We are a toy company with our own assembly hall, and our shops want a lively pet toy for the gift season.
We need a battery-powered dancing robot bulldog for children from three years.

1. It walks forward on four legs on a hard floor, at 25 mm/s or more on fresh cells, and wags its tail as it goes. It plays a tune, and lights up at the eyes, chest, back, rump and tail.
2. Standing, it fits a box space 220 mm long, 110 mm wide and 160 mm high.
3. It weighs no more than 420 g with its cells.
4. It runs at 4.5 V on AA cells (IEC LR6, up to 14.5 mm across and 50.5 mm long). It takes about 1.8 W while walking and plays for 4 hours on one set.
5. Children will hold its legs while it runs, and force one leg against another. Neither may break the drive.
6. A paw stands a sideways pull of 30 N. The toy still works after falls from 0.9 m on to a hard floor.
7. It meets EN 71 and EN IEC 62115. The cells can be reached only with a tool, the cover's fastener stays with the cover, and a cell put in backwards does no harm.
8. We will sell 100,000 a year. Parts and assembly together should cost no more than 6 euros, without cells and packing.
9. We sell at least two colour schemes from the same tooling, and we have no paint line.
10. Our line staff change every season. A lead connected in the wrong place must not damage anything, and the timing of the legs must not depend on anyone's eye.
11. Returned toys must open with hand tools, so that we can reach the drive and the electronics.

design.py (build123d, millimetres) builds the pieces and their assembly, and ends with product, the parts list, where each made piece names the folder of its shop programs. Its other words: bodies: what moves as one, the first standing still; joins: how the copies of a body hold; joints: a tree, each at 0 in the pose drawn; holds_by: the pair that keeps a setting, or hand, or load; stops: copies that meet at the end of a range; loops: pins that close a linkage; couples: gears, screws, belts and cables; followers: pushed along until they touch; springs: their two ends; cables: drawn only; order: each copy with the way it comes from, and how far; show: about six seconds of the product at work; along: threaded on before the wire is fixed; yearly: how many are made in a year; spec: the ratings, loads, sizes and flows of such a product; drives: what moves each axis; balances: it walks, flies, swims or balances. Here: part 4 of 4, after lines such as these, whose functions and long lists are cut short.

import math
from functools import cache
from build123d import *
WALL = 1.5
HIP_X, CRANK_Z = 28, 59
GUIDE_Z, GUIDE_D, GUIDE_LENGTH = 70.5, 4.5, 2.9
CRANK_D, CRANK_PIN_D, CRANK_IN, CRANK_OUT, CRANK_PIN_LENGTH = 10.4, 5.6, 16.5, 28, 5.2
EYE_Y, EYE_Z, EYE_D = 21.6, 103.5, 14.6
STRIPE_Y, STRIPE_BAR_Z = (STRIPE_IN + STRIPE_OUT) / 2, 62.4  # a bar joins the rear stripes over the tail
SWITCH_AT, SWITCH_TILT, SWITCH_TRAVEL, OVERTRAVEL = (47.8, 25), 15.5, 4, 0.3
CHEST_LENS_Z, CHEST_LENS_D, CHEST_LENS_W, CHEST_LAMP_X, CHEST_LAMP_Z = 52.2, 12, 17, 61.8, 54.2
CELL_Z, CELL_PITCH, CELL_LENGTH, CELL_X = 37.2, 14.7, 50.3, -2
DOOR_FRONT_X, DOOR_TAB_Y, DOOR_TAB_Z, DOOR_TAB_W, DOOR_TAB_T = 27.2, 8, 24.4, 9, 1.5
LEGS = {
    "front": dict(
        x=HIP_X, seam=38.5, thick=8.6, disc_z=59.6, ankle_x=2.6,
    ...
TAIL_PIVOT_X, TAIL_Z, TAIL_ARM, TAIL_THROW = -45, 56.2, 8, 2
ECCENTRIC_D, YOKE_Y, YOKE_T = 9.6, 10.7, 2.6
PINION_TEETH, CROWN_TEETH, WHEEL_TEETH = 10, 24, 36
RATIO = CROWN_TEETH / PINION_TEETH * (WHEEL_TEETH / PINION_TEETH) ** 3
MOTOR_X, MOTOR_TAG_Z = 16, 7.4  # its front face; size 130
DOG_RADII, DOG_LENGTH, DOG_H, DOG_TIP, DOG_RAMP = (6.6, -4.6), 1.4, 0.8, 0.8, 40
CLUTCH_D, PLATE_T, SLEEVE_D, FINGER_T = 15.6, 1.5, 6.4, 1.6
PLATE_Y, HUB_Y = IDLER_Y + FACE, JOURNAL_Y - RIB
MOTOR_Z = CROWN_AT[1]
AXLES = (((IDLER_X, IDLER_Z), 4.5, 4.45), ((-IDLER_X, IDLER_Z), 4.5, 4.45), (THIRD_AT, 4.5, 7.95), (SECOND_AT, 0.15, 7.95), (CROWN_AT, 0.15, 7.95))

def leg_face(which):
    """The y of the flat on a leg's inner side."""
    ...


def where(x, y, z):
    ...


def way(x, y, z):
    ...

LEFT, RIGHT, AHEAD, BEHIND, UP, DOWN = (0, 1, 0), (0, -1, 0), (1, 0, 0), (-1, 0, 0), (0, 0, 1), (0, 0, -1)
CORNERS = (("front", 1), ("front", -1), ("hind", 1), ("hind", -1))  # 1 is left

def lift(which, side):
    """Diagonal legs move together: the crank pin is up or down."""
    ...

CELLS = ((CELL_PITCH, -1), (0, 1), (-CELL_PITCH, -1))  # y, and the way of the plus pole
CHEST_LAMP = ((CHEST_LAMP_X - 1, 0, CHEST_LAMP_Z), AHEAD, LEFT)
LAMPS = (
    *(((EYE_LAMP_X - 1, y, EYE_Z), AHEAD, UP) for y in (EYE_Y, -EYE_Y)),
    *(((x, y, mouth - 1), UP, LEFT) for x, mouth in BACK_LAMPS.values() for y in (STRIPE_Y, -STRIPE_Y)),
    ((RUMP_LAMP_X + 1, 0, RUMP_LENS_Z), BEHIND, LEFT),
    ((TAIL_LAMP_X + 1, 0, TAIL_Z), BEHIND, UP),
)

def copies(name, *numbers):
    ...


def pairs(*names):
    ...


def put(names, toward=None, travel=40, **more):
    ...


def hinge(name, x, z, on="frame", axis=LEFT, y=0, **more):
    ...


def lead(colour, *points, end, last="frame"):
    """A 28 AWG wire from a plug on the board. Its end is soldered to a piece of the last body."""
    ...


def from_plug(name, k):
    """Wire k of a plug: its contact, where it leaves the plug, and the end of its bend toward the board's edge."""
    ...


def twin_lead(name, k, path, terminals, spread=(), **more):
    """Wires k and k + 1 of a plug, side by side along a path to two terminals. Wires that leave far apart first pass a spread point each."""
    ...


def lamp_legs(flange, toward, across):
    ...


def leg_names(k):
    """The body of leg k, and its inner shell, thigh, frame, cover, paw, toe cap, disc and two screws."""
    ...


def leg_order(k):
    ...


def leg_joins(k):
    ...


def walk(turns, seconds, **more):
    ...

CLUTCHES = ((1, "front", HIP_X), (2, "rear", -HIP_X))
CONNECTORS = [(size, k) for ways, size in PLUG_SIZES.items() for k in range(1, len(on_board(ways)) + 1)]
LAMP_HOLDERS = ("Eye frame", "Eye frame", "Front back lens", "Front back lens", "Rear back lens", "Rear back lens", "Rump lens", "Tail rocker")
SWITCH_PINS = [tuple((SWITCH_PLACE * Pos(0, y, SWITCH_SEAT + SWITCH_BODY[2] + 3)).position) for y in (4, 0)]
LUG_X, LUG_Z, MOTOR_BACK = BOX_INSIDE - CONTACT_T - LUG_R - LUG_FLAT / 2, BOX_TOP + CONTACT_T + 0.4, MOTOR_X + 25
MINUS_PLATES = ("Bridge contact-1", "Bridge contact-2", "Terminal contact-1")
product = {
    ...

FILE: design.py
    "bodies": {
        "frame": ["Core left-1"],
        "front gear": ["Shaft gear-1"],
        "rear gear": ["Shaft gear-2"],
        **{f"{end} crank": [f"Crankshaft-{k}", f"Shaft bush-{k}", f"Clutch hub-{k}", f"Clutch spring-{k}", *copies("Crank", 2 * k - 1, 2 * k),
            *copies("Hip screw", 2 * k - 1, 2 * k), *(["Eccentric-1"] if end == "rear" else [])] for k, end, _ in CLUTCHES},
        "front clutch": ["Clutch plate-1"],
        "rear clutch": ["Clutch plate-2"],
        "front idler": ["Idler-1"],
        "rear idler": ["Idler-2"],
        "third gear": ["Third gear-1"],
        "second gear": ["Second gear-1"],
        "crown gear": ["Crown gear-1"],
        "rotor": ["Motor rotor-1", "Motor pinion-1"],
        **dict(leg_names(k) for k in (1, 2, 3, 4)),
        "yoke": ["Tail yoke-1"],
        "tail": ["Tail rocker-1", "Lamp-8", "Tail-1", "Tail lens-1"],
        "switch": ["Slider-1", "Switch lever-1"],
    },
    "joins": [
        *(join for k in (1, 2, 3, 4) for join in leg_joins(k)),
        # Glue is solvent cement, and stays within head, legs and lenses. The torso opens with a screwdriver once studs and shoulders are prised out.
        *([f"Stud-{k}", "Core left-1" if k < 5 else "Core right-1", "press"] for k in range(1, 9)),
        ["Shoulder stud-1", "Core left-1", "press"], ["Shoulder stud-2", "Core right-1", "press"],
        ["Shoulder left-1", "Core left-1", "press"], ["Shoulder right-1", "Core right-1", "press"],
        *([f"{piece}-1", f"{half}-1", "glue"] for piece in ("Muzzle", "Stripe") for half in pairs("Head")),
        ["Chest lens-1", "Chest bezel-1", "glue"], ["Nose-1", "Muzzle-1", "glue"],
        ["Ear left-1", "Head left-1", "glue"], ["Ear right-1", "Head right-1", "glue"],
        *([f"Eye lens-{k}", "Eye frame-1", "glue"] for k in (1, 2)),
        *([f"Lamp-{k}", f"{holder}-1", "press"] for k, holder in enumerate(LAMP_HOLDERS, 1)), ["Chest lamp-1", "Chest lens-1", "press"],
        *([f"{size} socket-{k}", "Board-1", "solder"] for size, k in CONNECTORS),
        *([f"{size} plug-{k}", f"{size} socket-{k}", "press"] for size, k in CONNECTORS),
        ["Tail lens-1", "Tail-1", "glue"], ["Tail-1", "Tail rocker-1", "snap"],
        ["Motor pinion-1", "Motor rotor-1", "press"], ["Eccentric-1", "Crankshaft-2", "press"],
        *([f"{hub}-{k}", f"Crankshaft-{k}", "press"] for k in (1, 2) for hub in ("Shaft bush", "Clutch hub")),
        *([f"Crank-{k}", f"Crankshaft-{(k + 1) // 2}", "press"] for k in (1, 2, 3, 4)),
        *([name, "Battery box-1", "stake"] for name in (*copies("Bridge contact", 1, 2), *copies("Terminal contact", 1, 2))),  # the lug is folded over
        *([f"Cell spring-{k}", plate, "solder"] for k, plate in enumerate(MINUS_PLATES, 1)),
        ["Screw keeper-1", "Door screw-1", "press"],
    ],
    "joints": [
        *(hinge(f"{end} gear", x, CRANK_Z) for _, end, x in CLUTCHES),
        # A crank turns on its gear only while the clutch slips
        *(hinge(f"{end} crank", x, CRANK_Z, f"{end} gear", holds_by=[f"Clutch plate-{k}", f"Shaft gear-{k}"]) for k, end, x in CLUTCHES),
        *({"name": f"{end} clutch", "type": "slide", "on": f"{end} crank", "moves": f"{end} clutch", "at": where(x, PLATE_Y, CRANK_Z), "axis": way(*LEFT),
            "range": [0, DOG_H + 0.2]} for _, end, x in CLUTCHES),
        *(hinge(name, *axle[0]) for name, axle in zip(("front idler", "rear idler", "third gear", "second gear", "crown gear"), AXLES)),
        hinge("rotor", MOTOR_X, MOTOR_Z, axis=AHEAD),
        *(hinge(leg_names(k)[0], LEGS[which]["x"], CRANK_Z + lift(which, side), "front crank" if which == "front" else "rear crank", y=side * (CRANK_OUT + 2.5))
            for k, (which, side) in enumerate(CORNERS, 1)),
        {"name": "yoke", "type": "slide", "on": "frame", "moves": "yoke", "at": where(-HIP_X, YOKE_Y + YOKE_T / 2, CRANK_Z),
            "axis": way(*AHEAD), "range": [-TAIL_THROW, TAIL_THROW]},
        hinge("tail", TAIL_PIVOT_X, TAIL_Z, axis=UP, range=[-15, 15]),
        {"name": "switch", "type": "slide", "on": "frame", "moves": "switch", "at": where(SWITCH_AT[0], 0, SWITCH_AT[1]), "axis": way(*LEFT),
            "range": [0, SWITCH_TRAVEL], "holds_by": ["Switch lever-1", "Switch-1"]},
    ],
    "stops": [{"joint": "switch", "at": end, "between": ["Switch lever-1", "Switch-1"]} for end in (0, SWITCH_TRAVEL)],
    "followers": [{"joint": f"{end} clutch", "between": [f"Clutch plate-{k}", f"Shaft gear-{k}"], "toward": -1} for k, end, _ in CLUTCHES],
    "springs": [{"copy": f"Clutch spring-{k}", "from": [f"{end} crank", where(x, HUB_Y, CRANK_Z)], "to": [f"{end} clutch", where(x, PLATE_Y + PLATE_T, CRANK_Z)]}
        for k, end, x in CLUTCHES],
    "loops": [
        *({"between": [leg_names(k)[0], "frame"], "type": "slot", "at": where(LEGS[which]["x"], side * (leg_face(which) + WALL / 2), GUIDE_Z), "axis": way(*LEFT), "along": way(*UP)}
            for k, (which, side) in enumerate(CORNERS, 1)),
        {"between": ["yoke", "rear crank"], "type": "slot", "at": where(-HIP_X, YOKE_Y + YOKE_T / 2, CRANK_Z + TAIL_THROW), "axis": way(*LEFT), "along": way(*UP)},
        {"between": ["yoke", "tail"], "type": "slot", "at": where(TAIL_PIVOT_X, TAIL_ARM, TAIL_Z), "axis": way(*UP), "along": way(*LEFT)},
    ],
    "couples": [
        {"follows": "front idler", "drive": "front gear", "ratio": -1, "between": ["Idler-1", "Shaft gear-1"]},
        {"follows": "third gear", "drive": "front idler", "ratio": -WHEEL_TEETH / PINION_TEETH, "between": ["Third gear-1", "Idler-1"]},
        {"follows": "rear idler", "drive": "third gear", "ratio": -PINION_TEETH / WHEEL_TEETH, "between": ["Idler-2", "Third gear-1"]},
        {"follows": "rear gear", "drive": "rear idler", "ratio": -1, "between": ["Shaft gear-2", "Idler-2"]},
        {"follows": "second gear", "drive": "third gear", "ratio": -WHEEL_TEETH / PINION_TEETH, "between": ["Second gear-1", "Third gear-1"]},
        {"follows": "crown gear", "drive": "second gear", "ratio": -WHEEL_TEETH / PINION_TEETH, "between": ["Crown gear-1", "Second gear-1"]},
        {"follows": "rotor", "drive": "crown gear", "ratio": -CROWN_TEETH / PINION_TEETH, "between": ["Motor pinion-1", "Crown gear-1"]},
    ],
    # 1.5 mN m stalled and 8600 rpm free, through RATIO at 60 per cent: 0.1 N m and 77 rpm at the shaft gears. Each of the two clutches slips at 0.045.
    "drives": [{"joint": "front gear", "by": ["Motor-1", "Motor rotor-1"], "rated": 0.04, "peak": 0.09, "speed": round(8600 / RATIO * 6)}],
    "balances": True,  # it walks

    # One rail: 4.5 V from three AA cells, 0.4 A walking and 0.9 A with the motor stalled, through a MOSFET against reversed cells,
    # a 0.75 A resettable fuse against shorts and the slide switch (the only stop). Each lead has a keyed plug of its own:
    # 7 ways for the cells, 6 for the switch, 5 for the speaker, 3 for the motor, 4 for two lamps and 2 for one.
    # Motor: low-side MOSFET with a flyback diode and a 0.47 ohm shunt. The controller compares the shunt's voltage with the rail's, so fresh and
    # spent cells read alike; after 0.5 s over 80 per cent of the stall current it stops the motor until the switch is worked again.
    # Speaker: MOSFET and series resistor. Nine lamps, each with its own resistor and its own pair of wires, on a third MOSFET.
    "cables": [
        lead("red", *from_plug("cells", 0), (-6.5, -19.8, 47.6), (-7, -12, LUG_Z), (-10, 8, LUG_Z), (-17, CELL_PITCH, LUG_Z), (CELL_X - LUG_X, CELL_PITCH, LUG_Z), end=BEHIND),
        lead("black", *from_plug("cells", 1), (3, -20, 47.5), (14, -15.2, LUG_Z), (CELL_X + LUG_X, -CELL_PITCH, LUG_Z), end=AHEAD),
        *twin_lead("switch", 0, [(24, -18, 47.5), (31, -13, 45), (37, -2, 40.5)], SWITCH_PINS, spread=[(7.6, -21, 48), (13.6, -21, 47.9)], end=(1, 0, -1)),
        lead("red", *from_plug("motor", 1), (17.6, -19.3, 82.2), (20.6, -15, 82.6), (27, -13, 79), (40, -12.8, 78), (47, -8, 78.3), (46.6, -1.7, MOTOR_Z - MOTOR_TAG_Z),
            (43.5, 0, MOTOR_Z - MOTOR_TAG_Z), (MOTOR_BACK, 0, MOTOR_Z - MOTOR_TAG_Z), end=BEHIND),
        lead("black", *from_plug("motor", 0), (15.4, -19.5, 83), (19, -14.5, 88), (27, -12, 94), (39.5, -12.4, 94.5), (44.4, -9.3, 94), (47.3, -5, 93.6),
            (46.6, -1.7, MOTOR_Z + MOTOR_TAG_Z), (43.5, 0, MOTOR_Z + MOTOR_TAG_Z), (MOTOR_BACK, 0, MOTOR_Z + MOTOR_TAG_Z), end=BEHIND),
        *twin_lead("speaker", 0, [(-12, -15.5, 84), (-13.8, -11.5, 90.5), (-14.5, 0, 92), (-14.5, 11, 90), (-14, 15, 82), (-10.5, 15.8, 73.5)],
            [(-7.6, 17.8, 68.6), (-6.4, 17.8, 69.7)], spread=[(-10.2, -20.4, 82.2), (-6.6, -20.8, 81.8)], end=(0.5, 0.5, -0.7)),
        *(wire_ for k, side in enumerate((1, -1)) for wire_ in (
            *twin_lead("eyes", 2 * k, [(10 - side, -19.5, 84), (20, -14.5, 90 + side), (33, -13.5, 90.5 + side), (41, -13, 88 + side), (45.3, -9.5, 87.5 + side),
                (49, -5.5, 87.5 + side), (58, 2 * side - 2, 90), (67, 6 * side, 96), (70.5, 14 * side, 101), (75, 21 * side, EYE_Z)], lamp_legs(*LAMPS[k]), end=AHEAD),
            *twin_lead("front stripes", 2 * k, [(2 - side, -19.5, 84), (9, -14, 94 + side), (20, 3 * side - 6, 102 + side), (30, STRIPE_Y * side, 107.6), (37, STRIPE_Y * side, 107.8)],
                lamp_legs(*LAMPS[2 + k]), end=AHEAD),
            *twin_lead("rear stripes", 2 * k, [(-16.5 - side, -19.5, 83), (-20, -13.5, 86 - side), (-26, 3 * side - 5, 87.5), (-35, 6 * side, 81), (-39.5, STRIPE_Y * side, 72),
                (-43, STRIPE_Y * side, 65)], lamp_legs(*LAMPS[4 + k]), end=BEHIND),
        )),
        *twin_lead("rump", 0, [(-13, -20, 47.7), (-21, -14.5, 47.2), (-29.5, -12.3, 47.3), (-33.5, -4, 45.9)], lamp_legs(*LAMPS[6]), end=BEHIND),
        *twin_lead("tail", 0, [(-18.8, -20.5, 48.2), (-25, -16, 48.6), (-32, -15, 51), (-39, -14.5, 54.5), (-41, -8, TAIL_Z)], lamp_legs(*LAMPS[7]), end=LEFT, last="tail"),
        *twin_lead("chest", 0, [(18.6, -20.3, 47.9), (26, -15.5, 49.2), (36, -13.5, 52.5), (46, -8, 54), (52, -1, CHEST_LAMP_Z)], lamp_legs(*CHEST_LAMP), end=AHEAD),
    ],
    "order": [
        *({"group": f"shaft {k}", "steps": [put(f"Crankshaft-{k}"), put(f"Shaft bush-{k}", RIGHT, 25),
            *(put(f"{name}-{k}", LEFT, 35) for name in ("Shaft gear", "Clutch plate", "Clutch spring", "Clutch hub"))]} for k in (1, 2)),
        {"group": "motor", "steps": [put(["Motor", "Motor rotor"]), put("Motor pinion", BEHIND, 10)]},
        {"group": "board", "steps": [put("Board"), put([f"{size} socket-{k}" for size, k in CONNECTORS], RIGHT, 10)]},
        # The jig's two pins stand through the timing holes of the right half, into the shaft gears, until the case is screwed shut
        {"group": "gearbox", "steps": [
            put("Case right"), put(copies("Axle", 1, 2, 3, 4, 5), LEFT, 25), put(copies("Idler", 1, 2), LEFT, 25), put("@shaft 1", LEFT, 45), put("@shaft 2", LEFT, 45),
            *(put(name, LEFT, 25) for name in ("Third gear", "@motor", "Crown gear", "Second gear")), put("Case left", LEFT, 30), put(copies("Case screw", 1, 2, 3, 4), RIGHT, 20),
            put("Tail yoke", LEFT, 25), put("Eccentric", LEFT, 20), put("@board", RIGHT, 15), put(copies("Board screw", 1, 2), RIGHT, 15),
            put(copies("Crank", 1, 3), LEFT, 20), put(copies("Crank", 2, 4), RIGHT, 20)]},
        {"group": "eyes", "steps": [put("Eye frame"), put(copies("Lamp", 1, 2), BEHIND, 20)]},
        {"group": "muzzle", "steps": [put("Muzzle"), put("Nose", BEHIND, 60)]},
        {"group": "head", "steps": [put("Head left"), put("@eyes", RIGHT, 40), put("Head right", RIGHT, 40), put(copies("Head screw", 1, 2), RIGHT, 45),
            *(put(f"Eye lens-{k}", path=[way(1.7, 0, 0), way(0, 25 * side, 0)]) for k, side in ((1, 1), (2, -1))),
            put("Stripe", UP, 35), put("@muzzle", AHEAD, 50), put("Ear left", LEFT, 25), put("Ear right", RIGHT, 25)]},
        *({"group": f"{end.lower()} stripes", "steps": [put(f"{end} back lens"), put(copies("Lamp", k, k + 1), DOWN, 15)]} for end, k in (("Front", 3), ("Rear", 5))),
        {"group": "rump light", "steps": [put("Rump lens"), put("Lamp-7", AHEAD, 10)]},
        {"group": "tail light", "steps": [put("Tail rocker"), put("Lamp-8", AHEAD, 10)]},
        {"group": "chest light", "steps": [put("Chest bezel"), put("Chest lens", AHEAD, 15), put("Chest lamp", BEHIND, 10)]},
        *({"group": f"minus plate {k}", "steps": [put(plate), put(f"Cell spring-{k}", (CELLS[k - 1][1], 0, 0), 10)]} for k, plate in enumerate(MINUS_PLATES, 1)),
        {"group": "battery box", "steps": [put("Battery box"), *(put(f"@minus plate {k}", DOWN, 30) for k in (1, 2, 3)), put("Terminal contact-2", DOWN, 30)]},
        {"group": "switch", "steps": [put(["Switch", "Switch lever"]),
            put("Slider", (math.sin(math.radians(SWITCH_TILT)), 0, -math.cos(math.radians(SWITCH_TILT))), 10)]},
        {"group": "tail", "steps": [put("Tail"), put("Tail lens", LEFT, 10)]},
        # The left half lies in a nest. All that has a lead is laid in from above and plugged in, before the right half shuts it in
        put("Core left"), put("Belly left", LEFT, 45), put("Speaker", RIGHT, 30), put("Speaker screw", RIGHT, 30), put("@gearbox", RIGHT, 70), put("Door nut", RIGHT, 10),
        *(put(f"@{name}", RIGHT, 70) for name in ("switch", "battery box", "tail light", "rump light", "chest light", "front stripes", "rear stripes", "head")),
        put([f"{size} plug-{k}" for size, k in CONNECTORS], RIGHT, 15),
        put("Core right", RIGHT, 50), put(copies("Core screw", 1, 2, 3), RIGHT, 35), put("Belly right", RIGHT, 35), put(copies("Belly screw", 1, 2), RIGHT, 35),
        put("Front back plate", UP, 40), put("Rear back plate", path=[way(-0.2, 0, 2), way(-0.5, 0, 1.5), way(0, 0, 55)]),
        put(copies("Stud", 1, 2, 3, 4), LEFT, 15), put(copies("Stud", 5, 6, 7, 8), RIGHT, 15),
        put("Shoulder left", LEFT, 20), put("Shoulder right", RIGHT, 20), put("Shoulder stud-1", LEFT, 20), put("Shoulder stud-2", RIGHT, 20),
        *(step for k in (1, 2, 3, 4) for step in leg_order(k)),
        *(put(f"Cell-{k}", DOWN, 25) for k in (1, 2, 3)),
        # The keeper is pushed onto the screw behind the door beforehand, and the three go in as one
        put("Screw keeper", DOWN, 15),
        put("Battery door", turn={"at": where(DOOR_FRONT_X, 0, DOOR_TAB_Z), "axis": way(*LEFT), "angle": -12}, path=[way(-4, 0, -0.9), way(0, 0, -20)]),
        put("Door screw", DOWN, 15), put("@tail", BEHIND, 20),
    ],
    "show": [{"move": {"switch": SWITCH_TRAVEL}, "seconds": 0.4}, {"light": True, "seconds": 0.4}, walk(4, 4, steady=True), walk(5, 1.2)],
    "spec": {"size": [200, 100, 130], "grams": 347, "volts": 4.5, "watts": 1.8, "run_hours": 4},
}
